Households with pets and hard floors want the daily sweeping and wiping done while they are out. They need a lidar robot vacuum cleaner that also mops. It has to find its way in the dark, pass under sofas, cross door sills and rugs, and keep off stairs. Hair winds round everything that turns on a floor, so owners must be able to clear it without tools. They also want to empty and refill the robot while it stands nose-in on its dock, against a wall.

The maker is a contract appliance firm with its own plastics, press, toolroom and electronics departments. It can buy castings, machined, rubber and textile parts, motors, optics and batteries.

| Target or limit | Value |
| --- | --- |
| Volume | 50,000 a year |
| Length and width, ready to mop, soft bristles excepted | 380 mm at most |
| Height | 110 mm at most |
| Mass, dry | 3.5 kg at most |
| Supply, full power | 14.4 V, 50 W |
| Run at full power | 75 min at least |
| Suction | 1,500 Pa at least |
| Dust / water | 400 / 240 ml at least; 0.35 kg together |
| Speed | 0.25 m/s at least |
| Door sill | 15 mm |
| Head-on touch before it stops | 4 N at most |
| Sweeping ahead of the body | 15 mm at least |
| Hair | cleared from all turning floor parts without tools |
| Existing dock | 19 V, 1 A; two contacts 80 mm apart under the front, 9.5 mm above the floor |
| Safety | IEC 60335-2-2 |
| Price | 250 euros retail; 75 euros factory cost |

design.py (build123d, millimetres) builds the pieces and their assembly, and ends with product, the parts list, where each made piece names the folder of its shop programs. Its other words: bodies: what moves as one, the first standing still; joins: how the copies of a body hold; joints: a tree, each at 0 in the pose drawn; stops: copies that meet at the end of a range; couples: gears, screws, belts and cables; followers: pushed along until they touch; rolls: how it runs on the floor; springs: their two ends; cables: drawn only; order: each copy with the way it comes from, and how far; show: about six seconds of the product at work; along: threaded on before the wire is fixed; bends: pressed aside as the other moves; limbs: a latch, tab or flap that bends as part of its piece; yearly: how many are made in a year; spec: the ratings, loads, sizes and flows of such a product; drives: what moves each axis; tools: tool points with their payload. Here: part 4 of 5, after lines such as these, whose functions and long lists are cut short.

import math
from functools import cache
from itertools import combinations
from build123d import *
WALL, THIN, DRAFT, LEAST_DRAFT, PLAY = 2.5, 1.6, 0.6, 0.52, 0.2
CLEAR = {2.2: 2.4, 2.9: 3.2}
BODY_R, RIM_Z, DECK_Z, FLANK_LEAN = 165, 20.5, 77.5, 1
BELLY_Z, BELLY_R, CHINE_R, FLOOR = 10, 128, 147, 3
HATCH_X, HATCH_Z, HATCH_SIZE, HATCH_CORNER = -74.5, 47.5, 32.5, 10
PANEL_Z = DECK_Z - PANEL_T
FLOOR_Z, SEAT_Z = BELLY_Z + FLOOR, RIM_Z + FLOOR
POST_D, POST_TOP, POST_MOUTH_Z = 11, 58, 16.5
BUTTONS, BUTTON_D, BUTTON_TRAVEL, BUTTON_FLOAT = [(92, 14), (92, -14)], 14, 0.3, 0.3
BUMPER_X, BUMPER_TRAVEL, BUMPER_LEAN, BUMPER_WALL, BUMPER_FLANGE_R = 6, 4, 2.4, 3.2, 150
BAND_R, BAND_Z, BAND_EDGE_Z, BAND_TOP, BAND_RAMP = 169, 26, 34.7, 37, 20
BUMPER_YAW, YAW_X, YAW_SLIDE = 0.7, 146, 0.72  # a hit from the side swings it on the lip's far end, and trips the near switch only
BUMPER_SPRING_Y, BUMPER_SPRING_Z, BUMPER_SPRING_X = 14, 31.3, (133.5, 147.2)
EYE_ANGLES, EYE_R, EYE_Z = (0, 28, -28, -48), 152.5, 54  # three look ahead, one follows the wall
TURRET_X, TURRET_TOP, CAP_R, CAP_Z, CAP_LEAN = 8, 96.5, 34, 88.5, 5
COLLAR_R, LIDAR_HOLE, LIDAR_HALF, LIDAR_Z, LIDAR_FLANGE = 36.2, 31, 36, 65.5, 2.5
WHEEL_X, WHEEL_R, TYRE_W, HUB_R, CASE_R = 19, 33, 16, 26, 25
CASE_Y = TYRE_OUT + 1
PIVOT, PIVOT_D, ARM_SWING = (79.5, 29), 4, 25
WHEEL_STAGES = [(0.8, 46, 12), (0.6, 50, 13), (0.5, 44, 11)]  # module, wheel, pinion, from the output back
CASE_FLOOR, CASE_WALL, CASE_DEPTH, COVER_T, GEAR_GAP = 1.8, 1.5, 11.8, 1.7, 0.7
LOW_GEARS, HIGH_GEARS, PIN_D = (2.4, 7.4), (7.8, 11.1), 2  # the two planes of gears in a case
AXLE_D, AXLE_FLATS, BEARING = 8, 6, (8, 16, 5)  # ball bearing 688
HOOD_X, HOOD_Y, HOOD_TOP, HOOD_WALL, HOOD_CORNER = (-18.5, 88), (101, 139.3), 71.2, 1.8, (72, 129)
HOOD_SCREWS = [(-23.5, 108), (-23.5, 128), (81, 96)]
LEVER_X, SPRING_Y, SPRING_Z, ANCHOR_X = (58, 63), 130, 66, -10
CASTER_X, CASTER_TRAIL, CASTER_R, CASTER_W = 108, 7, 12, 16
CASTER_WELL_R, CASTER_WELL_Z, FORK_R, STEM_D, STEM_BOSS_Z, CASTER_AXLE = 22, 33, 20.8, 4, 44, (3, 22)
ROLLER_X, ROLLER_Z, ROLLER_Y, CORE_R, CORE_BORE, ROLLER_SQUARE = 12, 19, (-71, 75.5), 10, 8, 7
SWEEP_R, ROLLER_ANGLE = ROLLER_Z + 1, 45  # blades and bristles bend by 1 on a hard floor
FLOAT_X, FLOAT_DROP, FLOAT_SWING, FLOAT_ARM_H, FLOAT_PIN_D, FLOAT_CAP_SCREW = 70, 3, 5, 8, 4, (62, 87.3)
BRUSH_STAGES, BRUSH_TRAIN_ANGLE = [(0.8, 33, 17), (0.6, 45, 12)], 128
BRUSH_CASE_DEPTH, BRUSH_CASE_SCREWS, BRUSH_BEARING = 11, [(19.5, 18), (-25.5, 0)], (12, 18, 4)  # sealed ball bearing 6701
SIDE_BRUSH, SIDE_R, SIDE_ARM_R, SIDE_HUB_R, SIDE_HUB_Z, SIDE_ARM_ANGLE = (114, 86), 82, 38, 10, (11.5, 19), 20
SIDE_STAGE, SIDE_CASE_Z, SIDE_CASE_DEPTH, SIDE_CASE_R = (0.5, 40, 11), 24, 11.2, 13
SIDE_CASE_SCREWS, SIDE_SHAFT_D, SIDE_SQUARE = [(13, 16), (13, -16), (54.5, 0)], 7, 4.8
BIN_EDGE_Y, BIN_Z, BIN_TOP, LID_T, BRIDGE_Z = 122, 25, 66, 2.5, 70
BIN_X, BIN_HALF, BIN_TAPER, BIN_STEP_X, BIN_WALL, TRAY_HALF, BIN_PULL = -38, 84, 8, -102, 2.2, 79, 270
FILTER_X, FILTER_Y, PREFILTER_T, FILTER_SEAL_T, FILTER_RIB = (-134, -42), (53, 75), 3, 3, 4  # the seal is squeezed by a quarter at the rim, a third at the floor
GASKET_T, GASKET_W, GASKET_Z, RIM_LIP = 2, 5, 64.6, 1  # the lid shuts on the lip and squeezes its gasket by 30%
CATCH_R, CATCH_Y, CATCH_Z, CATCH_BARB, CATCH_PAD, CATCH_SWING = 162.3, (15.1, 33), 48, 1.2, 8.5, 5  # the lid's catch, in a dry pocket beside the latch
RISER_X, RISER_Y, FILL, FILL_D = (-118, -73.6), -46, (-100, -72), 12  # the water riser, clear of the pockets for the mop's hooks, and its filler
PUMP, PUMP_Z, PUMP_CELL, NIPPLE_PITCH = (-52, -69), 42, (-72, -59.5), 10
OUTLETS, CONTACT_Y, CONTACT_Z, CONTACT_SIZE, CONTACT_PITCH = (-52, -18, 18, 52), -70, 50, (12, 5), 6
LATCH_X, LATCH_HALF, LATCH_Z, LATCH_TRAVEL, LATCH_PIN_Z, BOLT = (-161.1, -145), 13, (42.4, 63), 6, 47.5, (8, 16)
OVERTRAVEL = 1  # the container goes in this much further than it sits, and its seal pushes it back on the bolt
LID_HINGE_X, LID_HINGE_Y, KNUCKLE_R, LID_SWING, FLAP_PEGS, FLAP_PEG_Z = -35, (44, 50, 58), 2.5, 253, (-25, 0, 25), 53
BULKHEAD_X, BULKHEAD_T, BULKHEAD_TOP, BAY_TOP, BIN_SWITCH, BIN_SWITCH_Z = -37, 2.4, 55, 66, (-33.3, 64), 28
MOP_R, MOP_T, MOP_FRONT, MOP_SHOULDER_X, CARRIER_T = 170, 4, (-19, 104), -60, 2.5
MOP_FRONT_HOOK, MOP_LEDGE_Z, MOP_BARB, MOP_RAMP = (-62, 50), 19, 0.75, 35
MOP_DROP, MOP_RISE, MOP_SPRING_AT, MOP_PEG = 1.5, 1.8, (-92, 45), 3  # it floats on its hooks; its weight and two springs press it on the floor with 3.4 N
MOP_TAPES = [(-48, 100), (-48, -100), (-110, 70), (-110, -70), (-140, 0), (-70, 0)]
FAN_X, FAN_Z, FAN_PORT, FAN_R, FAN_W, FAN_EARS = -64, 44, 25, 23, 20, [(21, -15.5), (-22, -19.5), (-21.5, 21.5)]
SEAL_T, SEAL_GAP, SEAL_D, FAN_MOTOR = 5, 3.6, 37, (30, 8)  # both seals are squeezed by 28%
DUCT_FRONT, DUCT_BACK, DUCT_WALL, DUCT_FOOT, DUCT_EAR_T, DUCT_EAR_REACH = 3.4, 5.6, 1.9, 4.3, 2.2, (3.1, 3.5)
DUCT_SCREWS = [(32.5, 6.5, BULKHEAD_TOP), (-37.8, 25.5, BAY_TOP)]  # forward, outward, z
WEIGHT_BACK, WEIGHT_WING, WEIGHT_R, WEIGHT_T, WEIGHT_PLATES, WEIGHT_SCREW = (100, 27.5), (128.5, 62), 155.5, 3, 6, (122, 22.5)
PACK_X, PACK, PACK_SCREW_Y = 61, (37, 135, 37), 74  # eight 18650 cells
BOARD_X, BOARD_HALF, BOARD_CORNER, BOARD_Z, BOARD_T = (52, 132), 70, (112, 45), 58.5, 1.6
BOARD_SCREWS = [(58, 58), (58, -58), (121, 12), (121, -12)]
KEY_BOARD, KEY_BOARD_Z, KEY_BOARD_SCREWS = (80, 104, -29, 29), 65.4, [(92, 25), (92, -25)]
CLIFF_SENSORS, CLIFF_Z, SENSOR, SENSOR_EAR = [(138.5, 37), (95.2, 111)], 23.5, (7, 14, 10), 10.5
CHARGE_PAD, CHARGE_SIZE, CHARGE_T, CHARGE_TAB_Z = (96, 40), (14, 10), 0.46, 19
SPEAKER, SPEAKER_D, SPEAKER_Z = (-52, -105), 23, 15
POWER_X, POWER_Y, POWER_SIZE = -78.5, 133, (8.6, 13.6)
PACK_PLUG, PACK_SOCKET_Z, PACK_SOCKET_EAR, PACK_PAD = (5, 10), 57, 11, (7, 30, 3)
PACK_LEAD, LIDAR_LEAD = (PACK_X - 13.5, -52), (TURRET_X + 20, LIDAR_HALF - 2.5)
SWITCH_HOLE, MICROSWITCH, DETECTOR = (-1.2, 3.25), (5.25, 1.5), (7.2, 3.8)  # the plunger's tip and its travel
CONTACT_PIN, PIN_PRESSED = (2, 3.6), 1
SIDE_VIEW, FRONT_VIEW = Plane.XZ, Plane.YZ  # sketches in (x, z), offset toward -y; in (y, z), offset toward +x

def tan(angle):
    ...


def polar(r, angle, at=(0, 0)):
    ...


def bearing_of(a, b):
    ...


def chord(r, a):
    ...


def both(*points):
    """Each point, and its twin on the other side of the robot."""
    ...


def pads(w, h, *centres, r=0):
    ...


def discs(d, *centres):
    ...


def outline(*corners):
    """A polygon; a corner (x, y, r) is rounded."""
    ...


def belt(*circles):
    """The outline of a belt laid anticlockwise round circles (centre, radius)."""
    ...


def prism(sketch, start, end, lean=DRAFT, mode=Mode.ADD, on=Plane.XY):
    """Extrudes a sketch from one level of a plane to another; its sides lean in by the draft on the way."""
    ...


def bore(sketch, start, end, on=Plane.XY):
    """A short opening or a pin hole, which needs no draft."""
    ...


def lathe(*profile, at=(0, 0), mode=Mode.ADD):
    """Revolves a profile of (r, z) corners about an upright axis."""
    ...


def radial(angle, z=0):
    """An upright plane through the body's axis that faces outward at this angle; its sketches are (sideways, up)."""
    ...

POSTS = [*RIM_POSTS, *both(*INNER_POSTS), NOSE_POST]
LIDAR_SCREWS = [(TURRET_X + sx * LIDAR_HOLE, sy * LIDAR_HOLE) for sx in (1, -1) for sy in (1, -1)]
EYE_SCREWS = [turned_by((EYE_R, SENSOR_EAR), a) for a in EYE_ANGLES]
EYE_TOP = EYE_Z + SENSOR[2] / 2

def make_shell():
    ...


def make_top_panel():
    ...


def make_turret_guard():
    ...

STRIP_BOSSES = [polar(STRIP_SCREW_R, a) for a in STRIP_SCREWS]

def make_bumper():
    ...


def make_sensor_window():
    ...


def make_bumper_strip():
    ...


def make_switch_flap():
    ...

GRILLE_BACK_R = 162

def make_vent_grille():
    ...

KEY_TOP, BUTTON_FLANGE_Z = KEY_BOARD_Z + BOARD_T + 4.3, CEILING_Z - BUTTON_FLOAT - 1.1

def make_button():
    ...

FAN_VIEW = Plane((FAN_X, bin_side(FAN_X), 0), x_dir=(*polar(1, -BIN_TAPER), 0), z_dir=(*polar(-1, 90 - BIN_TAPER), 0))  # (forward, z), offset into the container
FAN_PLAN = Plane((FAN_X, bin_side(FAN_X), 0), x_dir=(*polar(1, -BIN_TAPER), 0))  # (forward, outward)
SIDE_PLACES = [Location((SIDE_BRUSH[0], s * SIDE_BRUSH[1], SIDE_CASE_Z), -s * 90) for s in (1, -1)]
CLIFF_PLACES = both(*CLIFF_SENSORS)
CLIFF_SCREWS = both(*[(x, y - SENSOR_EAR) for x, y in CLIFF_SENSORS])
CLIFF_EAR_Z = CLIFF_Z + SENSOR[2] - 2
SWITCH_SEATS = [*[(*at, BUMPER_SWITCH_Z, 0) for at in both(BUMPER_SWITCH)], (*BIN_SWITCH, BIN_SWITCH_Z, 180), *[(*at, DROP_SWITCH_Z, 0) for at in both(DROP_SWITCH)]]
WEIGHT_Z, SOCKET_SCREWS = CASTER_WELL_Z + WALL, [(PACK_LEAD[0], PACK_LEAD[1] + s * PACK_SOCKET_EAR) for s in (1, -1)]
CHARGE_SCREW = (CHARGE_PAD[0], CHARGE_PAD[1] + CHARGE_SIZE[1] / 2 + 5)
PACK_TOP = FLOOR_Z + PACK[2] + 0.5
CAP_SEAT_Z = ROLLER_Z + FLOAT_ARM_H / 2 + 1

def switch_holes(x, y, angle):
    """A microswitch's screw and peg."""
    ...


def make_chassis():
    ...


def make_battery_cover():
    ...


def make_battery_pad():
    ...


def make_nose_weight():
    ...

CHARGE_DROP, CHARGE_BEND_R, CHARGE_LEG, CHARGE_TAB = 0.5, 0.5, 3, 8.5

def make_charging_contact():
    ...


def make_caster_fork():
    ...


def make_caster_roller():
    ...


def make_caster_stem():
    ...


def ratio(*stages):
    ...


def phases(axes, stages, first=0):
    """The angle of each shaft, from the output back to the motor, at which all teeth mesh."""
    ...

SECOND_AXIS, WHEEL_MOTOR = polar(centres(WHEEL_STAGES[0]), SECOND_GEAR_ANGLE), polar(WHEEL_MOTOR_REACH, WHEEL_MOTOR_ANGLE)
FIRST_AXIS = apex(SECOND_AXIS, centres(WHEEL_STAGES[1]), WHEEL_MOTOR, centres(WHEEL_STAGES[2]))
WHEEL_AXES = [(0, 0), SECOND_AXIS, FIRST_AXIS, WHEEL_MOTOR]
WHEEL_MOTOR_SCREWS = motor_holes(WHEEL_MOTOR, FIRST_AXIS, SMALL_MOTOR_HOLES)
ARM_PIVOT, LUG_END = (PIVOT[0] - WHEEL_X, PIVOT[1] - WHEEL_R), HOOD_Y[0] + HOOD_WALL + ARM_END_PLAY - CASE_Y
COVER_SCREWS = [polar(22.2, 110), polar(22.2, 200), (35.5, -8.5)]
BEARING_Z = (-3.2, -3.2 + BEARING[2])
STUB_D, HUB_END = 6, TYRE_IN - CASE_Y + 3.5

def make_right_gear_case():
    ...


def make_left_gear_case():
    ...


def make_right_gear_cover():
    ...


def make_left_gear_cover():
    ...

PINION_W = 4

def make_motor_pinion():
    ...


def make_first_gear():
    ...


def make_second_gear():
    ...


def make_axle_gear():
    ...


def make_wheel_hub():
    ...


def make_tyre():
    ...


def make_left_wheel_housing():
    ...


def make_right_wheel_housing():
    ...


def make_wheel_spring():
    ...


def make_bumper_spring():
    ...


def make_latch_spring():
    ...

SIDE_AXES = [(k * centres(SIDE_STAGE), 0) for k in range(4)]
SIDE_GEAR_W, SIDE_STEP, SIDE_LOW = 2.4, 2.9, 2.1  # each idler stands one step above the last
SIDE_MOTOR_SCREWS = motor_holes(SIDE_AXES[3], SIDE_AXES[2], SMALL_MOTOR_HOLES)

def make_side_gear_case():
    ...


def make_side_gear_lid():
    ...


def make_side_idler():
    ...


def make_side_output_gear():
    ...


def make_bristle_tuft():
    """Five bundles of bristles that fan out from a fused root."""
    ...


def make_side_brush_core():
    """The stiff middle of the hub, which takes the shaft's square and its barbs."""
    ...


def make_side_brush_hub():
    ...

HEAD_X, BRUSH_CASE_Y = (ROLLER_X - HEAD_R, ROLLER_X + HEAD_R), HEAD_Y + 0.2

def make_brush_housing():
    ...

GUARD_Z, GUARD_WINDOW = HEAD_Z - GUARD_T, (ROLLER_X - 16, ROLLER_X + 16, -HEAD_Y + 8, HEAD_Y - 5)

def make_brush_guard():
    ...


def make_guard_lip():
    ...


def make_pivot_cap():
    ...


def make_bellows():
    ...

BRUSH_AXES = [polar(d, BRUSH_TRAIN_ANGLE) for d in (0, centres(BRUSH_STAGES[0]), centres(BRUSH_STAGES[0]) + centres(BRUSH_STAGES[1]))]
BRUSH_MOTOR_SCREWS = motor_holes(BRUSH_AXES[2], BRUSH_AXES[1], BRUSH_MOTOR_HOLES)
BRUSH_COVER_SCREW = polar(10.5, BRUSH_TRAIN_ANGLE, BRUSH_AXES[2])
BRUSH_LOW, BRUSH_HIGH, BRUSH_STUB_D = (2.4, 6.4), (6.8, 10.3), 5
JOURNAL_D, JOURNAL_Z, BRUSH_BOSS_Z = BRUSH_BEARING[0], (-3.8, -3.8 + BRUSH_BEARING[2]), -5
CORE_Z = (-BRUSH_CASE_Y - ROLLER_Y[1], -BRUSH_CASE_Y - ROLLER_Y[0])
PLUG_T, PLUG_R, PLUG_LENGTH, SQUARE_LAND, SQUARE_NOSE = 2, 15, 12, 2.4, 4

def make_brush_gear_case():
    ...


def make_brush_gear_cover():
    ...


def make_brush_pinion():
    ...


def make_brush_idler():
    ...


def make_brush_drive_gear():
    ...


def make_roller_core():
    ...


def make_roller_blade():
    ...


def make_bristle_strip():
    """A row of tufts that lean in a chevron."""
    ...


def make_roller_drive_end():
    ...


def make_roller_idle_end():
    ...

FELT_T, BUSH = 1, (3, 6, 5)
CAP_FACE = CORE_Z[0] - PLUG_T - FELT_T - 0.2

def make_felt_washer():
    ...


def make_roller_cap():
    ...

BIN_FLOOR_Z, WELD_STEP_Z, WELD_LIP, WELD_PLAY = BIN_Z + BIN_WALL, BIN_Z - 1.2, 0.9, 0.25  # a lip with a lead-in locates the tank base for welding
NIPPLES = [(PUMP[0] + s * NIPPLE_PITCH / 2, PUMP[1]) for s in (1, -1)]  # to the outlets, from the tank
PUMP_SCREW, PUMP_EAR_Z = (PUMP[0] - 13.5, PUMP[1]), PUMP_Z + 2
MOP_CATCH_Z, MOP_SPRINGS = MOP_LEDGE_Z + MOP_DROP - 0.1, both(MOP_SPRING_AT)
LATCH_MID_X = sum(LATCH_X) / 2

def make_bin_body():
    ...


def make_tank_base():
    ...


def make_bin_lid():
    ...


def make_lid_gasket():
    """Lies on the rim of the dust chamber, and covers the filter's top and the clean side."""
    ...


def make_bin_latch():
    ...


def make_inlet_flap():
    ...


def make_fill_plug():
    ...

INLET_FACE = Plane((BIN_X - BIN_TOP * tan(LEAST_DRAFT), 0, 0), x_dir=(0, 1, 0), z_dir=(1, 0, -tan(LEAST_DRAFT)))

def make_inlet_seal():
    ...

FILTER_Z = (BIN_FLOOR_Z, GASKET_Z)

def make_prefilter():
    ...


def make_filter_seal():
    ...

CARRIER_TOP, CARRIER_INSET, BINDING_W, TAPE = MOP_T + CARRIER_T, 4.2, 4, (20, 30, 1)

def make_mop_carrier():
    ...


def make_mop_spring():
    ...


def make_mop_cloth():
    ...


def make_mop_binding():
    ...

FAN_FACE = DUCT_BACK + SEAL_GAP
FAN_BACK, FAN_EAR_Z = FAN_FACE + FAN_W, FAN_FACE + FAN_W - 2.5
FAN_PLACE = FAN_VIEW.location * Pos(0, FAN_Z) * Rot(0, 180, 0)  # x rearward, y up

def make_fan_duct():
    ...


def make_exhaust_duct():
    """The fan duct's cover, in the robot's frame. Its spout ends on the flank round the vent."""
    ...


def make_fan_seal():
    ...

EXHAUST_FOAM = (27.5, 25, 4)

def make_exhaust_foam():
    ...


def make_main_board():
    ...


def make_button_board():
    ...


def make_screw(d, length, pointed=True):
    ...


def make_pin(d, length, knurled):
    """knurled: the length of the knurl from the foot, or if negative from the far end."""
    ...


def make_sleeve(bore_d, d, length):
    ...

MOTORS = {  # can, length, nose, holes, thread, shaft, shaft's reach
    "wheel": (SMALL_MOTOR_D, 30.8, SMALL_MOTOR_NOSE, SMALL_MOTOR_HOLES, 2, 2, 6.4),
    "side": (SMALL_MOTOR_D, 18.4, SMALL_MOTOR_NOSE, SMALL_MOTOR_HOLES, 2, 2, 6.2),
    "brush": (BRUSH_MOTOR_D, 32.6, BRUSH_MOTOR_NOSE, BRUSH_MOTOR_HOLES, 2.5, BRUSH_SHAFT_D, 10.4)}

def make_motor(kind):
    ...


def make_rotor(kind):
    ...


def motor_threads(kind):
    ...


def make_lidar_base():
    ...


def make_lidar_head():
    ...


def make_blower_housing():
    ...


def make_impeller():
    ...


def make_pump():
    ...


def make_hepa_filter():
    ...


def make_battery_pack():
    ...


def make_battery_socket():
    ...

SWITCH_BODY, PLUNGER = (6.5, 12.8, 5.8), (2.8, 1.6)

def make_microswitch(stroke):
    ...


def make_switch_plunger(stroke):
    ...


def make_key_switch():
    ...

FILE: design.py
@cache
def make_key_plunger():
    with BuildPart() as p:
        prism(discs(3.4), 1.5, KEY_TOP - KEY_BOARD_Z - BOARD_T, 0)
    return p.part


ROCKER_SWING = 20


@cache
def make_power_switch():
    w, h = POWER_SIZE
    with BuildPart() as p:
        prism(pads(w + 2, h + 1.6), 0, 1.5, 0)
        prism(pads(w + 0.04, h + 0.04), 0, -11, 0)
        prism(pads(3.6, 0.6, (0, 3), (0, -3)), -11, -16, 0)
        bore(pads(w - 1.8, h - 2.4), -3.5, 1.5)
        bore(discs(1.6), -w / 2 + 0.3, w / 2 - 0.3, FRONT_VIEW)
    return p.part


@cache
def make_power_rocker():
    w, h = POWER_SIZE
    with BuildPart() as p:
        prism(discs(h - 2.8) & outline((-6, -1), (6, -1), (6, 4.6), (0, 2.6), (-6, 2.4)), 1 - w / 2, w / 2 - 1, 0, on=FRONT_VIEW)
        prism(discs(1.5), -w / 2 + 0.4, w / 2 - 0.4, 0, on=FRONT_VIEW)
    return p.part


@cache
def make_ir_sensor(looks_down):
    d, w, h = SENSOR
    with BuildPart() as p:
        prism(pads(d, w), 0, h, 0)
        prism(belt(((0, 0), 2.6), ((0, SENSOR_EAR), 2.6)), h - 2, h, 0)
        bore(discs(CLEAR[2.2], (0, SENSOR_EAR)), h - 2, h)
        if looks_down:
            bore(discs(4, (0, 3.3), (0, -3.3)), 0, 1.5)
        else:
            bore(discs(4, (3.3, h / 2), (-3.3, h / 2)), d / 2, d / 2 - 1.5, FRONT_VIEW)
    return p.part


@cache
def make_contact_block(sprung):
    with BuildPart() as p:
        neck, back = (BULKHEAD_T - 0.35, 2) if sprung else (-BIN_WALL - 0.15, -0.8)
        prism(pads(CONTACT_SIZE[0] - 0.1, CONTACT_SIZE[1] - 0.1), 0, neck, 0, on=FRONT_VIEW)
        prism(pads(CONTACT_SIZE[0] + THIN, CONTACT_SIZE[1] + THIN), neck, neck + back, 0, on=FRONT_VIEW)
        if sprung:
            bore(discs(CONTACT_PIN[0] + 0.06, (CONTACT_PITCH / 2, 0), (-CONTACT_PITCH / 2, 0)), 0, neck + back - 0.3, FRONT_VIEW)
    return p.part


@cache
def make_contact_pin():
    with BuildPart() as p:
        prism(discs(CONTACT_PIN[0]), 0, CONTACT_PIN[1], 0, on=FRONT_VIEW)
    return p.part

@cache
def make_speaker():
    r = SPEAKER_D / 2
    with BuildPart() as p:
        lathe((r, 0), (r, 2.5), (6.5, 3), (6.5, 5), (0, 5), (0, 1.6), (r - 1.6, 0.6), (r - 1.6, 0))
    return p.part


@cache
def make_hook_tape():
    with BuildPart() as p:
        prism(pads(*TAPE[:2]), 0, -TAPE[2], 0)
    return p.part


# ---------------------------------------------------------------- places

SIDES = {"left": 1, "right": -1}
FLIP, ALONG_X = Rot(180, 0, 0), Rot(0, 90, 0)
WHEEL_PHASES, BRUSH_PHASES = phases(WHEEL_AXES, WHEEL_STAGES), phases(BRUSH_AXES, BRUSH_STAGES, ROLLER_ANGLE)
SIDE_ARMS = {1: 3 * SIDE_ARM_ANGLE, -1: -SIDE_ARM_ANGLE}
SIDE_PHASES = {s: phases(SIDE_AXES, [SIDE_STAGE] * 3, angle + s * 90) for s, angle in SIDE_ARMS.items()}
SIDE_LID_TOP = SIDE_CASE_DEPTH + 2
PINS = {"Pivot pin": (PIVOT_D, 26, 2), "Gear pin": (PIN_D, 12, 2), "Caster axle": (*CASTER_AXLE, -2.5), "Roller pin": (BUSH[0], 14, -7.5),
        "Lid pin": (PIN_D, LID_HINGE_Y[2] - LID_HINGE_Y[0], -5), "Latch pin": (PIN_D, 6, -2.8)}  # diameter, length, knurl
POWER_PLACE = SIDE_VIEW.location * Pos(POWER_X, HATCH_Z, POWER_Y - 0.05)
FOAM_ANGLE = 180 - math.degrees(math.acos((0.9 - HATCH_X) / GRILLE_BACK_R))


def in_wheel(s, at=(0, 0), z=0, angle=0):
    """A place in the left (1) or right (-1) wheel's gear case."""
    return Plane((WHEEL_X, s * CASE_Y, WHEEL_R), x_dir=(1, 0, 0), z_dir=(0, s, 0)).location * Pos(at[0], -s * at[1], z) * Rot(0, 0, -s * angle)


def in_brush(at=(0, 0), z=0, angle=0):
    return SIDE_VIEW.location * Pos(ROLLER_X + at[0], ROLLER_Z + at[1], BRUSH_CASE_Y + z) * Rot(0, 0, angle)


def in_side(s, at=(0, 0), z=0, angle=0):
    return SIDE_PLACES[s < 0] * Pos(*at, z) * Rot(0, 0, angle)


def side_hub(s, turn=0):
    return Pos(SIDE_BRUSH[0], s * SIDE_BRUSH[1]) * Rot(0, 0, SIDE_ARMS[s] + turn)


def across(x, y, z):
    """Stands a piece's z along the robot's y."""
    return Pos(x, y, z) * Rot(-90, 0, 0)


def stand(x, y, z, angle):
    return Pos(x, y, z) * Rot(0, 0, angle)


SWITCH_PRESSED = [0, 0, DETECTOR[0] - (BIN_SWITCH[0] - BIN_X + (BIN_TOP - BIN_SWITCH_Z - 3.7) * tan(LEAST_DRAFT)), 0, 0]
DETECTORS = 3  # the first of the seats take the switches with a long stroke
LR = (1, -1)

if __name__ == "__main__":
    assembly = Compound(children=[
        Pos() * make_chassis(),  # Chassis-1
        Pos() * make_shell(),  # Shell-1
        *[Pos(*at, POST_TOP - WALL) * FLIP * make_screw(2.9, 9.5) for at in POSTS],  # Shell screw
        Pos() * make_top_panel(),  # Top panel-1
        Pos() * make_switch_flap(),  # Switch flap-1
        Pos() * make_vent_grille(),  # Vent grille-1
        radial(FOAM_ANGLE, HATCH_Z).location * Pos(0, 0, GRILLE_BACK_R - EXHAUST_FOAM[2]) * make_exhaust_foam(),  # Exhaust foam-1
        Pos(TURRET_X, 0) * make_lidar_base(),  # Lidar base-1
        Pos(TURRET_X, 0) * make_lidar_head(),  # Lidar head-1
        Pos(TURRET_X, 0) * make_turret_guard(),  # Turret guard-1
        *[Pos(*at, LIDAR_Z + LIDAR_FLANGE + 2) * make_screw(2.2, 9.5) for at in LIDAR_SCREWS],  # Lidar screw
        *[Pos(*at) * make_button() for at in BUTTONS],  # Button
        Pos(0, 0, KEY_BOARD_Z) * make_button_board(),  # Button board-1
        *[Pos(*at, KEY_BOARD_Z + BOARD_T) * make_key_switch() for at in BUTTONS],  # Key switch
        *[Pos(*at, KEY_BOARD_Z + BOARD_T) * make_key_plunger() for at in BUTTONS],  # Key plunger
        *[Pos(*at, KEY_BOARD_Z) * FLIP * make_screw(2.2, 6.5) for at in KEY_BOARD_SCREWS],  # Button board screw
        *[stand(*polar(EYE_R, a), EYE_TOP - SENSOR[2], a) * make_ir_sensor(False) for a in EYE_ANGLES],  # Obstacle sensor
        *[Pos(*at, EYE_TOP - 2) * FLIP * make_screw(2.2, 6.5) for at in EYE_SCREWS],  # Obstacle sensor screw

        Pos(BUMPER_X, 0) * make_bumper(),  # Bumper-1
        Pos(BUMPER_X, 0) * make_sensor_window(),  # Sensor window-1
        Pos(BUMPER_X, 0) * make_bumper_strip(),  # Bumper strip-1
        *[Pos(BUMPER_X + x, y, RIM_Z + 1.9) * FLIP * make_screw(2.2, 9.5) for x, y in STRIP_BOSSES],  # Strip screw
        *[Pos(BUMPER_SPRING_X[0], s * BUMPER_SPRING_Y, BUMPER_SPRING_Z) * ALONG_X * make_bumper_spring() for s in LR],  # Bumper spring
        *[stand(*seat) * make_microswitch(DETECTOR) for seat in SWITCH_SEATS[:DETECTORS]],  # Detector switch
        *[stand(*seat) * Pos(-pressed, 0) * make_switch_plunger(DETECTOR) for seat, pressed in zip(SWITCH_SEATS[:DETECTORS], SWITCH_PRESSED)],  # Detector plunger
        *[stand(*seat) * make_microswitch(MICROSWITCH) for seat in SWITCH_SEATS[DETECTORS:]],  # Microswitch
        *[stand(*seat) * make_switch_plunger(MICROSWITCH) for seat in SWITCH_SEATS[DETECTORS:]],  # Switch plunger
        *[Pos(*switch_holes(x, y, a)[0], z + SWITCH_BODY[2]) * make_screw(2.2, 13) for x, y, z, a in SWITCH_SEATS],  # Switch screw

        Pos() * make_left_wheel_housing(),  # Left wheel housing-1
        Pos() * make_right_wheel_housing(),  # Right wheel housing-1
        *[Pos(*at, SEAT_Z + 2) * make_screw(2.9, 9.5) for at in both(*HOOD_SCREWS)],  # Housing screw
        in_wheel(1) * FLIP * make_left_gear_case(),  # Left gear case-1
        in_wheel(-1) * make_right_gear_case(),  # Right gear case-1
        in_wheel(1) * FLIP * make_left_gear_cover(),  # Left gear cover-1
        in_wheel(-1) * make_right_gear_cover(),  # Right gear cover-1
        *[in_wheel(s, at, CASE_DEPTH + COVER_T) * make_screw(2.2, 9.5) for s in LR for at in COVER_SCREWS],  # Cover screw
        *[in_wheel(s, ARM_PIVOT, HOOD_Y[0] + 0.2 - CASE_Y) * make_pin(*PINS["Pivot pin"]) for s in LR],  # Pivot pin
        *[Pos(ANCHOR_X, s * SPRING_Y, SPRING_Z) * ALONG_X * make_wheel_spring() for s in LR],  # Wheel spring
        *[in_wheel(s, WHEEL_MOTOR, 0, bearing_of(*WHEEL_MOTOR_SCREWS[::-s])) * make_motor("wheel") for s in LR],  # Wheel motor
        *[in_wheel(s, WHEEL_MOTOR) * make_rotor("wheel") for s in LR],  # Wheel rotor
        *[in_wheel(s, at, CASE_FLOOR) * make_screw(2, 4, False) for s in LR for at in WHEEL_MOTOR_SCREWS],  # Motor screw
        *[in_wheel(s, WHEEL_MOTOR, LOW_GEARS[0] - PLAY, WHEEL_PHASES[3]) * make_motor_pinion() for s in LR],  # Motor pinion
        *[in_wheel(s, at, 0.3) * make_pin(*PINS["Gear pin"]) for s in LR for at in WHEEL_AXES[1:3]],  # Gear pin
        *[in_wheel(s, FIRST_AXIS, 0, WHEEL_PHASES[2]) * make_first_gear() for s in LR],  # First gear
        *[in_wheel(s, SECOND_AXIS, 0, WHEEL_PHASES[1]) * make_second_gear() for s in LR],  # Second gear
        *[in_wheel(s) * make_axle_gear() for s in LR],  # Axle gear
        *[in_wheel(s, z=BEARING_Z[0]) * make_sleeve(BEARING[0], 10.6, BEARING[2]) for s in LR],  # Bearing inner ring
        *[in_wheel(s, z=BEARING_Z[0]) * make_sleeve(10.7, *BEARING[1:]) for s in LR],  # Bearing outer ring
        *[in_wheel(s) * make_wheel_hub() for s in LR],  # Wheel hub
        *[in_wheel(s) * make_tyre() for s in LR],  # Tyre
        *[in_wheel(s, z=HUB_END) * FLIP * make_screw(2.9, 9.5) for s in LR],  # Hub screw

        Pos(CASTER_X, 0) * make_caster_fork(),  # Caster fork-1
        Pos(CASTER_X, 0) * make_caster_stem(),  # Caster stem-1
        across(CASTER_X - CASTER_TRAIL, 0, CASTER_R) * make_caster_roller(),  # Caster roller-1
        across(CASTER_X - CASTER_TRAIL, -CASTER_AXLE[1] / 2, CASTER_R) * make_pin(*PINS["Caster axle"]),  # Caster axle-1
        *[Pos(0, 0, WEIGHT_Z + k * WEIGHT_T) * make_nose_weight() for k in range(WEIGHT_PLATES)],  # Nose weight
        *[Pos(*at, WEIGHT_Z + WEIGHT_PLATES * WEIGHT_T) * make_screw(2.9, 25) for at in both(WEIGHT_SCREW)],  # Weight screw

        Pos() * make_brush_housing(),  # Brush housing-1
        Pos() * make_brush_guard(),  # Brush guard-1
        Pos(GUARD_WINDOW[0] - 1, 0, GUARD_Z) * SIDE_VIEW.location * make_guard_lip(),  # Guard lip-1
        Pos() * make_bellows(),  # Bellows-1
        Pos() * make_pivot_cap(),  # Pivot cap-1
        Pos(0, -2 * FLOAT_CAP_SCREW[1]) * make_pivot_cap(),  # Pivot cap-2
        *[Pos(*at, CAP_SEAT_Z + 2) * make_screw(2.2, 9.5) for at in both(FLOAT_CAP_SCREW)],  # Cap screw
        in_brush() * make_brush_gear_case(),  # Brush gear case-1
        in_brush() * make_brush_gear_cover(),  # Brush gear cover-1
        *[in_brush(at, BRUSH_CASE_DEPTH + COVER_T) * make_screw(2.2, 19) for at in BRUSH_CASE_SCREWS],  # Brush case screw
        in_brush(BRUSH_COVER_SCREW, BRUSH_CASE_DEPTH + COVER_T) * make_screw(2.2, 9.5),  # Cover screw-7
        in_brush(BRUSH_AXES[2], 0, bearing_of(*BRUSH_MOTOR_SCREWS)) * make_motor("brush"),  # Brush motor-1
        in_brush(BRUSH_AXES[2]) * make_rotor("brush"),  # Brush rotor-1
        *[in_brush(at, CASE_FLOOR) * make_screw(2.5, 5, False) for at in BRUSH_MOTOR_SCREWS],  # Brush motor screw
        in_brush(BRUSH_AXES[2], BRUSH_HIGH[1] + 0.1 - PINION_W, BRUSH_PHASES[2]) * make_brush_pinion(),  # Brush pinion-1
        in_brush(BRUSH_AXES[1], -0.35) * make_pin(*PINS["Gear pin"]),  # Gear pin-5
        in_brush(BRUSH_AXES[1], 0, BRUSH_PHASES[1]) * make_brush_idler(),  # Brush idler-1
        in_brush(z=JOURNAL_Z[0]) * make_sleeve(JOURNAL_D, 13.9, BRUSH_BEARING[2]),  # Brush bearing inner ring-1
        in_brush(z=JOURNAL_Z[0]) * make_sleeve(14, *BRUSH_BEARING[1:]),  # Brush bearing outer ring-1
        in_brush(angle=ROLLER_ANGLE) * make_brush_drive_gear(),  # Brush drive gear-1
        in_brush(angle=ROLLER_ANGLE) * make_roller_core(),  # Roller core-1
        *[in_brush(angle=ROLLER_ANGLE + a) * make_roller_blade() for a in (0, 180)],  # Roller blade
        *[in_brush(angle=ROLLER_ANGLE + a) * make_bristle_strip() for a in (90, 270)],  # Bristle strip
        in_brush(angle=ROLLER_ANGLE) * make_roller_drive_end(),  # Roller drive end-1
        in_brush(angle=ROLLER_ANGLE) * make_roller_idle_end(),  # Roller idle end-1
        in_brush(z=CAP_FACE - BUSH[2]) * make_pin(*PINS["Roller pin"]),  # Roller pin-1
        in_brush(z=CORE_Z[0] - PLUG_T - FELT_T) * make_felt_washer(),  # Felt washer-1
        in_brush(z=CAP_FACE - BUSH[2]) * make_sleeve(BUSH[0] + 0.06, *BUSH[1:]),  # Roller bush-1
        in_brush() * make_roller_cap(),  # Roller cap-1

        *[in_side(s) * make_side_gear_case() for s in LR],  # Side gear case
        *[in_side(s) * make_side_gear_lid() for s in LR],  # Side gear lid
        *[in_side(s, at, SIDE_LID_TOP) * make_screw(2.2, 9.5) for s in LR for at in SIDE_CASE_SCREWS],  # Side case screw
        *[in_side(s, SIDE_AXES[3], SIDE_LID_TOP, 90) * FLIP * make_motor("side") for s in LR],  # Side motor
        *[in_side(s, SIDE_AXES[3], SIDE_LID_TOP) * FLIP * make_rotor("side") for s in LR],  # Side rotor
        *[in_side(s, at, SIDE_CASE_DEPTH) * FLIP * make_screw(2, 4, False) for s in LR for at in SIDE_MOTOR_SCREWS],  # Motor screw
        *[in_side(s, SIDE_AXES[3], SIDE_CASE_DEPTH - 0.1 - PINION_W, SIDE_PHASES[s][3]) * make_motor_pinion() for s in LR],  # Motor pinion
        *[in_side(s, at, 0.1) * make_pin(*PINS["Gear pin"]) for s in LR for at in SIDE_AXES[1:3]],  # Gear pin
        *[in_side(s, SIDE_AXES[k], SIDE_LOW + (k - 1) * SIDE_STEP, SIDE_PHASES[s][k]) * make_side_idler() for s in LR for k in (1, 2)],  # Side idler
        *[in_side(s, angle=SIDE_PHASES[s][0]) * make_side_output_gear() for s in LR],  # Side output gear
        *[side_hub(s) * make_side_brush_hub() for s in LR],  # Side brush hub
        *[side_hub(s) * make_side_brush_core() for s in LR],  # Side brush core
        *[side_hub(s, 120 * k) * make_bristle_tuft() for s in LR for k in range(3)],  # Bristle tuft

        FAN_PLACE * make_fan_duct(),  # Fan duct-1
        *[FAN_PLAN.location * Pos(ahead, out, z + DUCT_EAR_T) * make_screw(2.2, 9.5) for ahead, out, z in DUCT_SCREWS],  # Duct screw
        *[FAN_PLACE * Pos(0, 0, z) * make_fan_seal() for z in (DUCT_FRONT - SEAL_T, DUCT_BACK)],  # Fan seal
        FAN_PLACE * make_blower_housing(),  # Blower housing-1
        FAN_PLACE * make_impeller(),  # Impeller-1
        Pos() * make_exhaust_duct(),  # Exhaust duct-1
        *[FAN_PLACE * Pos(*at, FAN_BACK + THIN) * make_screw(2.2, 9.5) for at in FAN_EARS],  # Blower screw

        Pos() * make_bin_body(),  # Bin body-1
        Pos() * make_tank_base(),  # Tank base-1
        Pos() * make_bin_lid(),  # Bin lid-1
        *[Pos(LID_HINGE_X, s * LID_HINGE_Y[0], BIN_TOP) * Rot(-90 * s, 0, 0) * make_pin(*PINS["Lid pin"]) for s in LR],  # Lid pin
        Pos() * make_bin_latch(),  # Bin latch-1
        Pos(LATCH_MID_X, 0, BIN_FLOOR_Z) * make_latch_spring(),  # Latch spring-1
        Pos(LATCH_X[1] - 2.6, 0, LATCH_PIN_Z) * ALONG_X * make_pin(*PINS["Latch pin"]),  # Latch pin-1
        Pos() * make_inlet_flap(),  # Inlet flap-1
        INLET_FACE.location * make_inlet_seal(),  # Inlet seal-1
        Pos(0, 0, BIN_TOP - GASKET_T) * make_lid_gasket(),  # Lid gasket-1
        Pos(*FILL, GASKET_Z) * make_fill_plug(),  # Fill plug-1
        Pos(sum(FILTER_X) / 2, FILTER_Y[0], FILTER_Z[0]) * make_hepa_filter(),  # HEPA filter-1
        across(sum(FILTER_X) / 2, FILTER_Y[0] + 0.6, sum(FILTER_Z) / 2) * make_prefilter(),  # Prefilter-1
        Pos(sum(FILTER_X) / 2, FILTER_Y[1] + FILTER_SEAL_T, sum(FILTER_Z) / 2) * SIDE_VIEW.location * make_filter_seal(),  # Filter seal-1
        Pos(*PUMP, PUMP_Z) * make_pump(),  # Pump-1
        Pos(*PUMP_SCREW, PUMP_EAR_Z + 2) * make_screw(2.2, 6.5),  # Pump screw-1
        *[Pos(*at, BIN_FLOOR_Z + 1) * make_sleeve(3, 5, PUMP_Z - BIN_FLOOR_Z - 1.5) for at in NIPPLES],  # Hose
        Pos(BIN_X, CONTACT_Y, CONTACT_Z) * make_contact_block(False),  # Bin contacts-1
        Pos(BULKHEAD_X + 0.1, CONTACT_Y, CONTACT_Z) * make_contact_block(True),  # Bay contacts-1
        *[Pos(BIN_X, CONTACT_Y + s * CONTACT_PITCH / 2, CONTACT_Z) * make_contact_pin() for s in LR],  # Bay contact pin
        Pos() * make_mop_carrier(),  # Mop carrier-1
        *[Pos(*at, CARRIER_TOP) * make_mop_spring() for at in MOP_SPRINGS],  # Mop spring
        Pos() * make_mop_cloth(),  # Mop cloth-1
        Pos() * make_mop_binding(),  # Mop binding-1
        *[Pos(*at, MOP_T) * make_hook_tape() for at in MOP_TAPES],  # Hook tape

        Pos(0, 0, BOARD_Z) * make_main_board(),  # Main board-1
        *[Pos(*at, BOARD_Z + BOARD_T) * make_screw(2.9, 8) for at in BOARD_SCREWS],  # Board screw
        Pos(PACK_X, 0, FLOOR_Z) * make_battery_pack(),  # Battery pack-1
        Pos(*PACK_LEAD, PACK_SOCKET_Z) * make_battery_socket(),  # Battery socket-1
        *[Pos(*at, PACK_SOCKET_Z + 2) * make_screw(2.2, 6.5) for at in SOCKET_SCREWS],  # Socket screw
        Pos(PACK_X, 0, PACK_TOP - PACK_PAD[2]) * make_battery_pad(),  # Battery pad-1
        Pos() * make_battery_cover(),  # Battery cover-1
        *[Pos(*at, BELLY_Z + 1.9) * FLIP * make_screw(2.2, 6.5) for at in both((PACK_X, PACK_SCREW_Y))],  # Battery screw
        *[stand(CHARGE_PAD[0], s * CHARGE_PAD[1], BELLY_Z - CHARGE_DROP, 90 - s * 90) * make_charging_contact() for s in LR],  # Charging contact
        *[Pos(*at, CHARGE_TAB_Z + CHARGE_T) * make_screw(2.2, 6.5) for at in both(CHARGE_SCREW)],  # Contact screw
        *[stand(x, y, CLIFF_Z, 180 * (y > 0)) * make_ir_sensor(True) for x, y in CLIFF_PLACES],  # Cliff sensor
        *[Pos(*at, CLIFF_EAR_Z + 2) * make_screw(2.2, 6.5) for at in CLIFF_SCREWS],  # Cliff sensor screw
        Pos(*SPEAKER, SPEAKER_Z) * make_speaker(),  # Speaker-1
        POWER_PLACE * make_power_switch(),  # Power switch-1
        POWER_PLACE * make_power_rocker(),  # Power rocker-1
    ])


# ---------------------------------------------------------------- the product

GREY, BLACK, SMOKE, WHITE = "#4a4a4c plastic", "#202022 plastic", "#a9aba7 plastic", "#e8e6df plastic"
POM, NYLON = "acetal (POM)", "PA6"
MADE = [
    ("PC-ABS V0", "#333335 plastic", ["Chassis", "Battery cover"]),
    ("ABS", GREY, ["Shell", "Top panel", "Bumper", "Bumper strip", "Vent grille", "Button"]),
    ("PC-ABS", BLACK, ["Turret guard"]),
    ("PC", "#38383a plastic", ["Sensor window"]),  # dyed to pass infrared
    ("TPE", "#38383a plastic", ["Switch flap", "Side brush hub"]),
    ("TPE", "black rubber", ["Tyre"]),
    ("ABS", BLACK, ["Left wheel housing", "Right wheel housing", "Wheel hub", "Brush housing", "Brush guard", "Roller core", "Roller drive end", "Roller idle end", "Fan duct", "Exhaust duct", "Bin latch"]),
    ("PP", "#38383a plastic", ["Side brush core"]),
    ("PA6-GF30", BLACK, ["Left gear case", "Right gear case", "Left gear cover", "Right gear cover", "Brush gear case", "Brush gear cover", "Side gear case", "Side gear lid"]),
    (POM, WHITE, ["Motor pinion", "Second gear", "Brush pinion", "Brush drive gear", "Side output gear"]),
    (NYLON, "#d9cfae plastic", ["First gear", "Axle gear", "Brush idler", "Side idler"]),
    (POM, BLACK, ["Caster fork", "Pivot cap", "Roller cap"]),
    (NYLON, BLACK, ["Caster roller"]),
    ("ABS", SMOKE, ["Bin body", "Tank base", "Bin lid"]),
    ("ABS", "#77787a plastic", ["Mop carrier"]),
    ("silicone", "grey rubber", ["Bellows", "Inlet flap", "Fill plug"]),
    ("rubber EPDM", "#c8642a rubber", ["Roller blade"]),
    ("rubber EPDM", "black rubber", ["Guard lip"]),
    ("foam", "dark grey foam", ["Fan seal", "Exhaust foam", "Prefilter", "Lid gasket", "Filter seal", "Inlet seal", "Battery pad"]),
    ("steel DC01", "zinc steel", ["Nose weight"]),
    ("felt", "white felt", ["Felt washer"]),
    ("fabric", "#b9b9bd fabric", ["Mop cloth"]),
    ("spring steel", "steel", ["Wheel spring", "Bumper spring"]),
    ("stainless steel 304", "stainless steel", ["Latch spring", "Mop spring"]),
    ("cold-heading steel C10C", "zinc steel", ["Caster stem"]),
    ("brass C260", "nickel", ["Charging contact"]),
    ("FR4", "green", ["Main board", "Button board"])]
STANDARD = {
    "TAPPING 2.9x9.5": ["Shell screw", "Housing screw", "Hub screw"],
    "TAPPING 2.2x9.5": ["Lidar screw", "Strip screw", "Cover screw", "Cap screw", "Side case screw", "Blower screw", "Duct screw"],
    "TAPPING 2.2x6.5": ["Button board screw", "Obstacle sensor screw", "Pump screw", "Battery screw", "Contact screw", "Cliff sensor screw", "Socket screw"],
    "TAPPING 2.2x19": ["Brush case screw"], "TAPPING 2.2x13": ["Switch screw"], "TAPPING 2.9x8": ["Board screw"], "TAPPING 2.9x25": ["Weight screw"],
    "ISO7045 M2x4": ["Motor screw"], "ISO7045 M2.5x5": ["Brush motor screw"],
    "BEARING 688": ["Bearing inner ring", "Bearing outer ring"]}
UNITS = [  # what is bought, its material, and (piece, finish, grams) for each of its parts
    ("brushed DC motor 370, 14.4 V 4 W, with knurled shaft and eight-pole Hall encoder", "steel", [("Wheel motor", "zinc steel", 54), ("Wheel rotor", "steel", 2)]),
    ("brushed DC motor 365, 14.4 V 10 W, with knurled shaft", "steel", [("Brush motor", "zinc steel", 67), ("Brush rotor", "steel", 1.4)]),
    ("brushed DC motor 310, 14.4 V 1 W, with knurled shaft", "steel", [("Side motor", "zinc steel", 23), ("Side rotor", "steel", 0.6)]),
    ("360 degree triangulation lidar with belt motor, 5 V 2 W", "ABS", [("Lidar base", BLACK, 120), ("Lidar head", BLACK, 55)]),
    ("brushless blower motor with its scroll and impeller, 14.4 V 30 W, 2000 Pa", "PBT-GF30", [("Blower housing", BLACK, 80), ("Impeller", "#8d8f92 plastic", 25)]),
    ("diaphragm water pump 5 V 0.5 W", "PP", [("Pump", WHITE, 14)]),
    ("lithium-ion battery pack 4S2P 18650, 14.4 V 5.2 Ah, with protection board, thermistor and plug", "PVC", [("Battery pack", "#2f62b5 plastic", 390)]),
    ("microswitch 12.8 x 6.5, 30 V 0.1 A", "PBT-GF30", [("Microswitch", BLACK, 0.6), ("Switch plunger", "red plastic", 0.1)]),
    ("detector switch 12.8 x 6.5, 3.8 mm stroke, trips at 0.5 mm and 0.3 N, 30 V 0.1 A", "PBT-GF30", [("Detector switch", BLACK, 0.6), ("Detector plunger", WHITE, 0.1)]),
    ("tactile switch 6 x 6 x 4.3", "PBT-GF30", [("Key switch", BLACK, 0.2), ("Key plunger", BLACK, 0.05)]),
    ("rocker switch KCD11, 24 V 6 A", "PA6", [("Power switch", BLACK, 1.6), ("Power rocker", "red plastic", 0.4)]),
    ("infrared cliff sensor module 3.3 V", "PC", [("Cliff sensor", BLACK, 2)]),
    ("infrared proximity sensor and dock receiver module 3.3 V", "PC", [("Obstacle sensor", BLACK, 2)]),
    ("two-pole contact pad connector 12 V 1 A", "PA6", [("Bin contacts", BLACK, 0.6)]),
    ("two-pole spring pin connector 12 V 1 A", "PA6", [("Bay contacts", BLACK, 0.6), ("Bay contact pin", "brass", 0.1)]),
    ("loudspeaker 23 mm, 8 ohm 1 W", "steel", [("Speaker", "blackened steel", 5)]),
    ("pleated HEPA filter cassette 92 x 37.4 x 22", "ABS", [("HEPA filter", "white plastic", 18)]),
    ("silicone hose 3 x 5", "silicone", [("Hose", "clear", 0.2)]),
    ("sintered bronze bush 3 x 6 x 5", "sintered bronze", [("Roller bush", "bronze", 0.8)]),
    ("sealed ball bearing 6701-2RS, 12 x 18 x 4", "bearing steel 100Cr6", [("Brush bearing inner ring", "steel", 1), ("Brush bearing outer ring", "steel", 2.1)]),
    ("nylon bristle strip 146 mm", "PA6", [("Bristle strip", BLACK, 3)]),
    ("nylon bristle tuft 50 mm", "PA6", [("Bristle tuft", "#55534e plastic", 0.3)]),
    ("hook-and-loop tape, mated pair, 20 x 30", "fabric", [("Hook tape", "white fabric", 0.5)]),
    *[(f"hardened dowel pin {d} x {length} with a knurled end", "stainless steel 420", [(name, "steel", round(0.006 * d * d * length, 2))]) for name, (d, length, _) in PINS.items()],
    ("three-pole blade connector 8 A, panel socket", "PA6", [("Battery socket", BLACK, 1.5)]),
    ("woven edge binding tape", "fabric", [("Mop binding", "#6f7076 fabric", 3)])]

pieces = {name: {"folder": name.lower().replace(" ", "_"), "material": material, "finish": finish} for material, finish, names in MADE for name in names}
pieces |= {name: {"bought": bought} for bought, names in STANDARD.items() for name in names}
pieces |= {name: {"bought": bought, "material": material, "finish": finish, "grams": grams} for bought, material, parts in UNITS for name, finish, grams in parts}
for kind in MOTORS:
    pieces[f"{kind.title()} motor"]["threads"] = motor_threads(kind)
pieces["Bay contact pin"]["material"] = "brass C360"
for name in ("Bristle tuft", "Bristle strip"):
    pieces[name]["flexible"] = True

UP, DOWN, AHEAD, BEHIND, LEFT, RIGHT = [0, 0, 1], [0, 0, -1], [1, 0, 0], [-1, 0, 0], [0, 1, 0], [0, -1, 0]


def copies(name, *numbers):
    return [f"{name}-{n}" for n in numbers]


def ones(*names):
    return [f"{name}-1" for name in names]


def put(names, way=None, travel=40, **more):
    return {"put": [names] if isinstance(names, str) else names, **({"from": way, "travel": travel} if way else {}), **more}


def joint(name, kind, on, at, axis, **more):
    return {"name": name, "type": kind, "on": on, "moves": name, "at": list(at), "axis": axis, **more}


def gear_train(name, on, axis, shafts, stages, meshes):
    """Hinges and couples from an output back to its motor. shafts: (body, place, copies); meshes: the wheel and the pinion of each stage."""
    for body, place, parts in shafts:
        bodies[body] = parts
        joints.append(joint(body, "hinge", on, place.position, axis))
    for (slow, *_), (fast, *_), stage, (wheel, small) in zip(shafts, shafts[1:], stages, meshes):
        couples.append({"follows": fast, "drive": slow, "ratio": -ratio(stage), "between": [small, wheel]})

bodies = {
    "chassis": ["Chassis-1"],
    "bumper": ones("Bumper", "Sensor window", "Bumper strip") + copies("Strip screw", *range(1, 7)),
    "lidar": ["Lidar head-1"], "blower": ["Impeller-1"], "power": ["Power rocker-1"], "side flap": ["Switch flap-1"],
    "caster": ones("Caster fork", "Caster axle"), "caster roller": ["Caster roller-1"],
    "brush head": ones("Brush housing", "Brush guard", "Guard lip", "Brush gear case", "Brush gear cover", "Brush motor", "Roller bush", "Roller cap", "Brush bearing outer ring")
    + copies("Brush case screw", 1, 2) + copies("Brush motor screw", 1, 2) + ["Cover screw-7", "Gear pin-5"],
    "container": ones("Bin body", "Tank base", "Latch spring", "Latch pin", "Inlet flap", "Fill plug", "HEPA filter", "Prefilter", "Filter seal", "Inlet seal", "Pump", "Pump screw", "Bin contacts")
    + copies("Hose", 1, 2),
    "mop": ones("Mop carrier", "Mop cloth", "Mop binding") + copies("Mop spring", 1, 2) + copies("Hook tape", *range(1, len(MOP_TAPES) + 1)),
    "lid": ["Bin lid-1", "Lid gasket-1", *copies("Lid pin", 1, 2)], "latch": ["Bin latch-1"]}
joints = [
    joint("bumper", "turn-slide", "chassis", (YAW_X, 0, BAND_Z), BEHIND, about=UP, range={"slide": [0, BUMPER_TRAVEL], "turn": [-BUMPER_YAW, BUMPER_YAW]}, after={"bumper.slide": YAW_SLIDE}),
    joint("lidar", "hinge", "chassis", (TURRET_X, 0, LIDAR_Z), UP),
    joint("blower", "hinge", "chassis", (FAN_PLACE * Pos(0, 0, FAN_FACE + FAN_W)).position, list(-FAN_VIEW.z_dir)),
    joint("power", "hinge", "chassis", POWER_PLACE.position, BEHIND, range=[0, ROCKER_SWING], holds_by=ones("Power switch", "Power rocker")),
    joint("side flap", "slide", "chassis", (HATCH_X, -chord(BODY_R, HATCH_X), HATCH_Z), RIGHT, range=[0, 15], loose=True),
    joint("caster", "hinge", "chassis", (CASTER_X, 0, CASTER_WELL_Z - 3), UP),
    joint("caster roller", "hinge", "caster", (CASTER_X - CASTER_TRAIL, 0, CASTER_R), LEFT),
    joint("brush head", "hinge", "chassis", (FLOAT_X, 0, ROLLER_Z), LEFT, range=[-FLOAT_DROP, FLOAT_SWING], holds_by="load", lifted=True),
    joint("container", "slide", "chassis", (BIN_STEP_X, 0, RIM_Z), BEHIND, range=[-OVERTRAVEL, BIN_PULL], comes_out=True, after={"latch": LATCH_TRAVEL}),
    joint("mop", "slide", "container", (MOP_SPRING_AT[0], 0, MOP_LEDGE_Z), UP, range=[-MOP_DROP, MOP_RISE], lifted=True),
    joint("latch", "slide", "container", (LATCH_MID_X, 0, LATCH_PIN_Z), DOWN, range=[0, LATCH_TRAVEL]),
    joint("lid", "hinge", "container", (LID_HINGE_X, 0, BIN_TOP), LEFT, range=[0, LID_SWING], after={"latch": LATCH_TRAVEL, "container": BIN_PULL, "lid catch": CATCH_SWING},
          holds_by=ones("Bin lid", "Bin body"), lifted=True)]  # it is opened with the container in the hand
stops = [
    {"joint": "bumper.slide", "at": 0, "between": ones("Bumper strip", "Shell")}, {"joint": "bumper.slide", "at": BUMPER_TRAVEL, "between": ones("Bumper strip", "Chassis")},
    {"joint": "brush head", "at": -FLOAT_DROP, "between": ones("Brush housing", "Chassis")}, {"joint": "brush head", "at": FLOAT_SWING, "between": ones("Brush housing", "Pivot cap")},
    {"joint": "container", "at": -OVERTRAVEL, "between": ones("Tank base", "Chassis")},
    {"joint": "mop", "at": -MOP_DROP, "between": ["mop hook 1", "Tank base-1"]}, {"joint": "mop", "at": MOP_RISE, "between": ones("Mop carrier", "Tank base")},
    *[{"joint": "latch", "at": at, "between": ones("Bin latch", "Latch pin")} for at in (0, LATCH_TRAVEL)],
    {"joint": "lid", "at": 0, "between": ones("Bin lid", "Bin body")}, {"joint": "lid", "at": LID_SWING, "between": ones("Bin lid", "Mop binding")}]
springs = [{"copy": "Latch spring-1", "from": ["container", [LATCH_MID_X, 0, BIN_FLOOR_Z]], "to": ["latch", [LATCH_MID_X, 0, LATCH_Z[0]]]},
           *[{"copy": f"Mop spring-{n}", "from": ["mop", [*at, CARRIER_TOP]], "to": ["container", [*at, MOP_LEDGE_Z]]} for n, at in enumerate(MOP_SPRINGS, 1)]]
drives = [
    {"joint": "main brush", "by": ones("Brush motor", "Brush rotor"), "rated": 0.05, "peak": 0.2, "speed": 7200},
    {"joint": "lidar", "by": ones("Lidar base", "Lidar head"), "rated": 0.005, "peak": 0.015, "speed": 1800},
    {"joint": "blower", "by": ones("Blower housing", "Impeller"), "rated": 0.008, "peak": 0.016, "speed": 144000}]
joins = [[f"{a}-1", f"{b}-1", how] for a, b, how in (
    ("Top panel", "Shell", "snap"), ("Vent grille", "Shell", "glue"), ("Exhaust foam", "Vent grille", "glue"), ("Sensor window", "Bumper", "glue"), ("Speaker", "Chassis", "glue"),
    ("Power switch", "Chassis", "press"),
    ("Bellows", "Chassis", "press"),
    ("Battery pad", "Chassis", "glue"), ("Lid gasket", "Bin lid", "glue"), ("Filter seal", "HEPA filter", "glue"), ("Prefilter", "HEPA filter", "press"),
    ("Inlet seal", "Bin body", "glue"), ("Bay contacts", "Chassis", "glue"), ("Caster stem", "Chassis", "snap"), ("Caster axle", "Caster fork", "snap"),
    ("Brush guard", "Brush housing", "snap"), ("Guard lip", "Brush guard", "glue"), ("Roller bush", "Roller cap", "press"), ("Brush pinion", "Brush rotor", "press"),
    ("Roller drive end", "Roller core", "glue"), ("Roller idle end", "Roller core", "glue"), ("Roller pin", "Roller idle end", "press"),
    ("Tank base", "Bin body", "weld"), ("Latch pin", "Bin body", "press"), ("Inlet flap", "Bin body", "snap"), ("Fill plug", "Bin body", "snap"), ("Bin contacts", "Bin body", "glue"),
    ("Brush bearing outer ring", "Brush gear case", "press"), ("Brush bearing inner ring", "Brush drive gear", "press"), ("Mop binding", "Mop cloth", "sew"))] + [["Gear pin-5", "Brush gear case-1", "press"]]
for tape in copies("Hook tape", *range(1, len(MOP_TAPES) + 1)):
    joins += [[tape, "Mop carrier-1", "glue"], [tape, "Mop cloth-1", "sew"]]
couples, followers, modules, bends = [], [], [], [["Bellows-1", "Brush housing-1"]]

roller = ones("Brush drive gear", "Brush bearing inner ring", "Roller core", "Roller drive end", "Roller idle end", "Roller pin", "Felt washer") + copies("Roller blade", 1, 2) + copies("Bristle strip", 1, 2)
gear_train("main brush", "brush head", LEFT,  # its bristles sweep rearward, up the lip and into the throat
           [("main brush", in_brush(), roller), ("brush idler", in_brush(BRUSH_AXES[1], 5), ["Brush idler-1"]), ("brush rotor", in_brush(BRUSH_AXES[2]), ones("Brush rotor", "Brush pinion"))],
           BRUSH_STAGES, [ones("Brush drive gear", "Brush idler"), ones("Brush idler", "Brush pinion")])

for n, (side, s) in enumerate(SIDES.items(), 1):
    out, inward, arm, wheel, brush = [0, s, 0], [0, -s, 0], f"{side} suspension", f"{side} wheel", f"{side} side brush"
    housing, case, cover = ones(*[f"{side.title()} {name}" for name in ("wheel housing", "gear case", "gear cover")])
    own = lambda name, later=0: f"{name}-{n + later}"
    several = lambda name, count, later=0: copies(name, *range(later + (n - 1) * count + 1, later + n * count + 1))
    side_pins, side_idlers, tufts = several("Gear pin", 2, 5), several("Side idler", 2), several("Bristle tuft", 3)

    bodies[arm] = [case, cover, own("Wheel motor"), own("Bearing outer ring"), *several("Cover screw", 3), *several("Motor screw", 2), *several("Gear pin", 2)]
    joints.append(joint(arm, "hinge", "chassis", in_wheel(s, ARM_PIVOT, -8).position, RIGHT, range=[0, ARM_SWING], lifted=True))
    stops += [{"joint": arm, "at": at, "between": [case, housing]} for at in (0, ARM_SWING)]
    gear_train(wheel, arm, LEFT,
               [(wheel, in_wheel(s), [own(name) for name in ("Axle gear", "Bearing inner ring", "Wheel hub", "Tyre", "Hub screw")]),
                (f"{side} second gear", in_wheel(s, SECOND_AXIS, 6), [own("Second gear")]), (f"{side} first gear", in_wheel(s, FIRST_AXIS, 6), [own("First gear")]),
                (f"{side} wheel rotor", in_wheel(s, WHEEL_MOTOR), [own("Wheel rotor"), own("Motor pinion")])],
               WHEEL_STAGES, [(own("Axle gear"), own("Second gear")), (own("Second gear"), own("First gear")), (own("First gear"), own("Motor pinion"))])
    gear_train(brush, "chassis", [0, 0, -s],
               [(brush, in_side(s), [own("Side output gear"), own("Side brush core"), own("Side brush hub"), *tufts]),
                (f"{side} slow idler", in_side(s, SIDE_AXES[1], 5), side_idlers[:1]), (f"{side} fast idler", in_side(s, SIDE_AXES[2], 8), side_idlers[1:]),
                (f"{side} side rotor", in_side(s, SIDE_AXES[3], SIDE_LID_TOP), [own("Side rotor"), own("Motor pinion", 2)])],
               [SIDE_STAGE] * 3, [(own("Side output gear"), side_idlers[0]), side_idlers, (side_idlers[1], own("Motor pinion", 2))])
    drives += [{"joint": wheel, "by": [own("Wheel motor"), own("Wheel rotor")], "rated": 0.18, "peak": 0.6, "speed": 520},
               {"joint": brush, "by": [own("Side motor"), own("Side rotor")], "rated": 0.03, "peak": 0.1, "speed": 900}]
    springs += [{"copy": own("Wheel spring"), "from": ["chassis", [ANCHOR_X, s * SPRING_Y, SPRING_Z]], "to": [arm, [LEVER_X[0], s * SPRING_Y, SPRING_Z]]},
                {"copy": own("Bumper spring"), "from": ["chassis", [BUMPER_SPRING_X[0], s * BUMPER_SPRING_Y, BUMPER_SPRING_Z]], "to": ["bumper", [BUMPER_SPRING_X[1], s * BUMPER_SPRING_Y, BUMPER_SPRING_Z]]}]
    joins += [[a, b, "press"] for a, b in (
        (own("Pivot pin"), housing), (own("Bearing outer ring"), case), (own("Bearing inner ring"), own("Axle gear")), (own("Motor pinion"), own("Wheel rotor")),
        (own("Motor pinion", 2), own("Side rotor")), (own("Lid pin"), "Bin lid-1"), (own("Hose"), "Pump-1"), (own("Hose"), "Bin body-1"),
        (own("Mop spring"), "Mop carrier-1"), *[(pin, case) for pin in several("Gear pin", 2)], *[(pin, own("Side gear case")) for pin in side_pins])]
    joins += [[own("Tyre"), own("Wheel hub"), "overmould"], *[[own("Side brush hub"), insert, "overmould"] for insert in (own("Side brush core"), *tufts)],
              [own("Fan seal"), "Fan duct-1", "glue"], [own("Key switch"), "Button board-1", "solder"],
              [own("Side brush core"), own("Side output gear"), "snap"]]
    bends += [[tuft, other] for tuft in tufts for other in ("Caster roller-1", own("Tyre"))]
    bodies[f"{side} button"] = [own("Button"), own("Key plunger")]
    joints.append(joint(f"{side} button", "slide", "chassis", (*BUTTONS[n - 1], PANEL_Z), DOWN, range=[-BUTTON_FLOAT, BUTTON_TRAVEL]))
    bodies[f"{side} spring pin"] = [own("Bay contact pin")]
    joints.append(joint(f"{side} spring pin", "slide", "chassis", (BULKHEAD_X, CONTACT_Y + s * CONTACT_PITCH / 2, CONTACT_Z), AHEAD, range=[-PIN_PRESSED, OVERTRAVEL + 0.1]))
    followers.append({"joint": f"{side} spring pin", "between": [own("Bay contact pin"), "Bin contacts-1"], "toward": -1})
    modules += [
        {"group": f"{side} tyre", "steps": [put(own("Wheel hub")), put(own("Tyre"), out)]},
        {"group": f"{side} arm", "steps": [
            put(case), put([own("Bearing outer ring"), own("Bearing inner ring")], out), put(several("Gear pin", 2), out), put([own("Wheel motor"), own("Wheel rotor")], inward),
            put(several("Motor screw", 2), out), *[put(own(name), out) for name in ("Motor pinion", "Axle gear", "First gear", "Second gear")],
            put(cover, out), put(several("Cover screw", 3), out), put(f"@{side} tyre", inward, 60), put(own("Hub screw"), inward)]},
        {"group": f"{side} wheel module", "steps": [
            put(housing), put(f"@{side} arm", DOWN, 60), put(own("Pivot pin"), inward), put(own("Wheel spring"), UP)]},
        {"group": f"{side} side motor", "steps": [
            put(own("Side gear lid")), put([own("Side motor"), own("Side rotor")], UP), put(several("Motor screw", 2, 4), DOWN), put(own("Motor pinion", 2), DOWN)]},
        {"group": f"{side} side gearbox", "steps": [
            put(own("Side gear case")), put(side_pins, UP), put(own("Side output gear"), UP), *[put(idler_copy, UP) for idler_copy in side_idlers], put(f"@{side} side motor", UP)]},
        {"group": f"{side} bristles", "steps": [put([own("Side brush core"), *tufts]), put(own("Side brush hub"), UP)]}]

SWITCH_JOBS = [("left bumper switch", "Bumper strip-1"), ("right bumper switch", "Bumper strip-1"), ("container switch", "Bin body-1"), ("left drop switch", "Left gear case-1"), ("right drop switch", "Right gear case-1")]
SWITCHES = [*[(f"Detector switch-{n}", f"Detector plunger-{n}", DETECTOR) for n in range(1, DETECTORS + 1)], *[(f"Microswitch-{n}", f"Switch plunger-{n}", MICROSWITCH) for n in (1, 2)]]
for (name, presser), (x, y, z, angle), pressed, (_, plunger, (_, stroke)) in zip(SWITCH_JOBS, SWITCH_SEATS, SWITCH_PRESSED, SWITCHES):
    bodies[name] = [plunger]
    joints.append(joint(name, "slide", "chassis", (x, y, z + SWITCH_BODY[2] / 2), AHEAD if angle else BEHIND, range=[-pressed, stroke - pressed]))
    followers.append({"joint": name, "between": [plunger, presser], "toward": -1})

FAN_OUT = list(-FAN_VIEW.z_dir)
order = [
    *modules,
    {"group": "caster roller", "steps": [put("Caster roller-1"), put("Caster axle-1", LEFT)]},
    {"group": "caster", "steps": [put("Caster fork-1"), put("Caster stem-1", DOWN), put("@caster roller", DOWN)]},
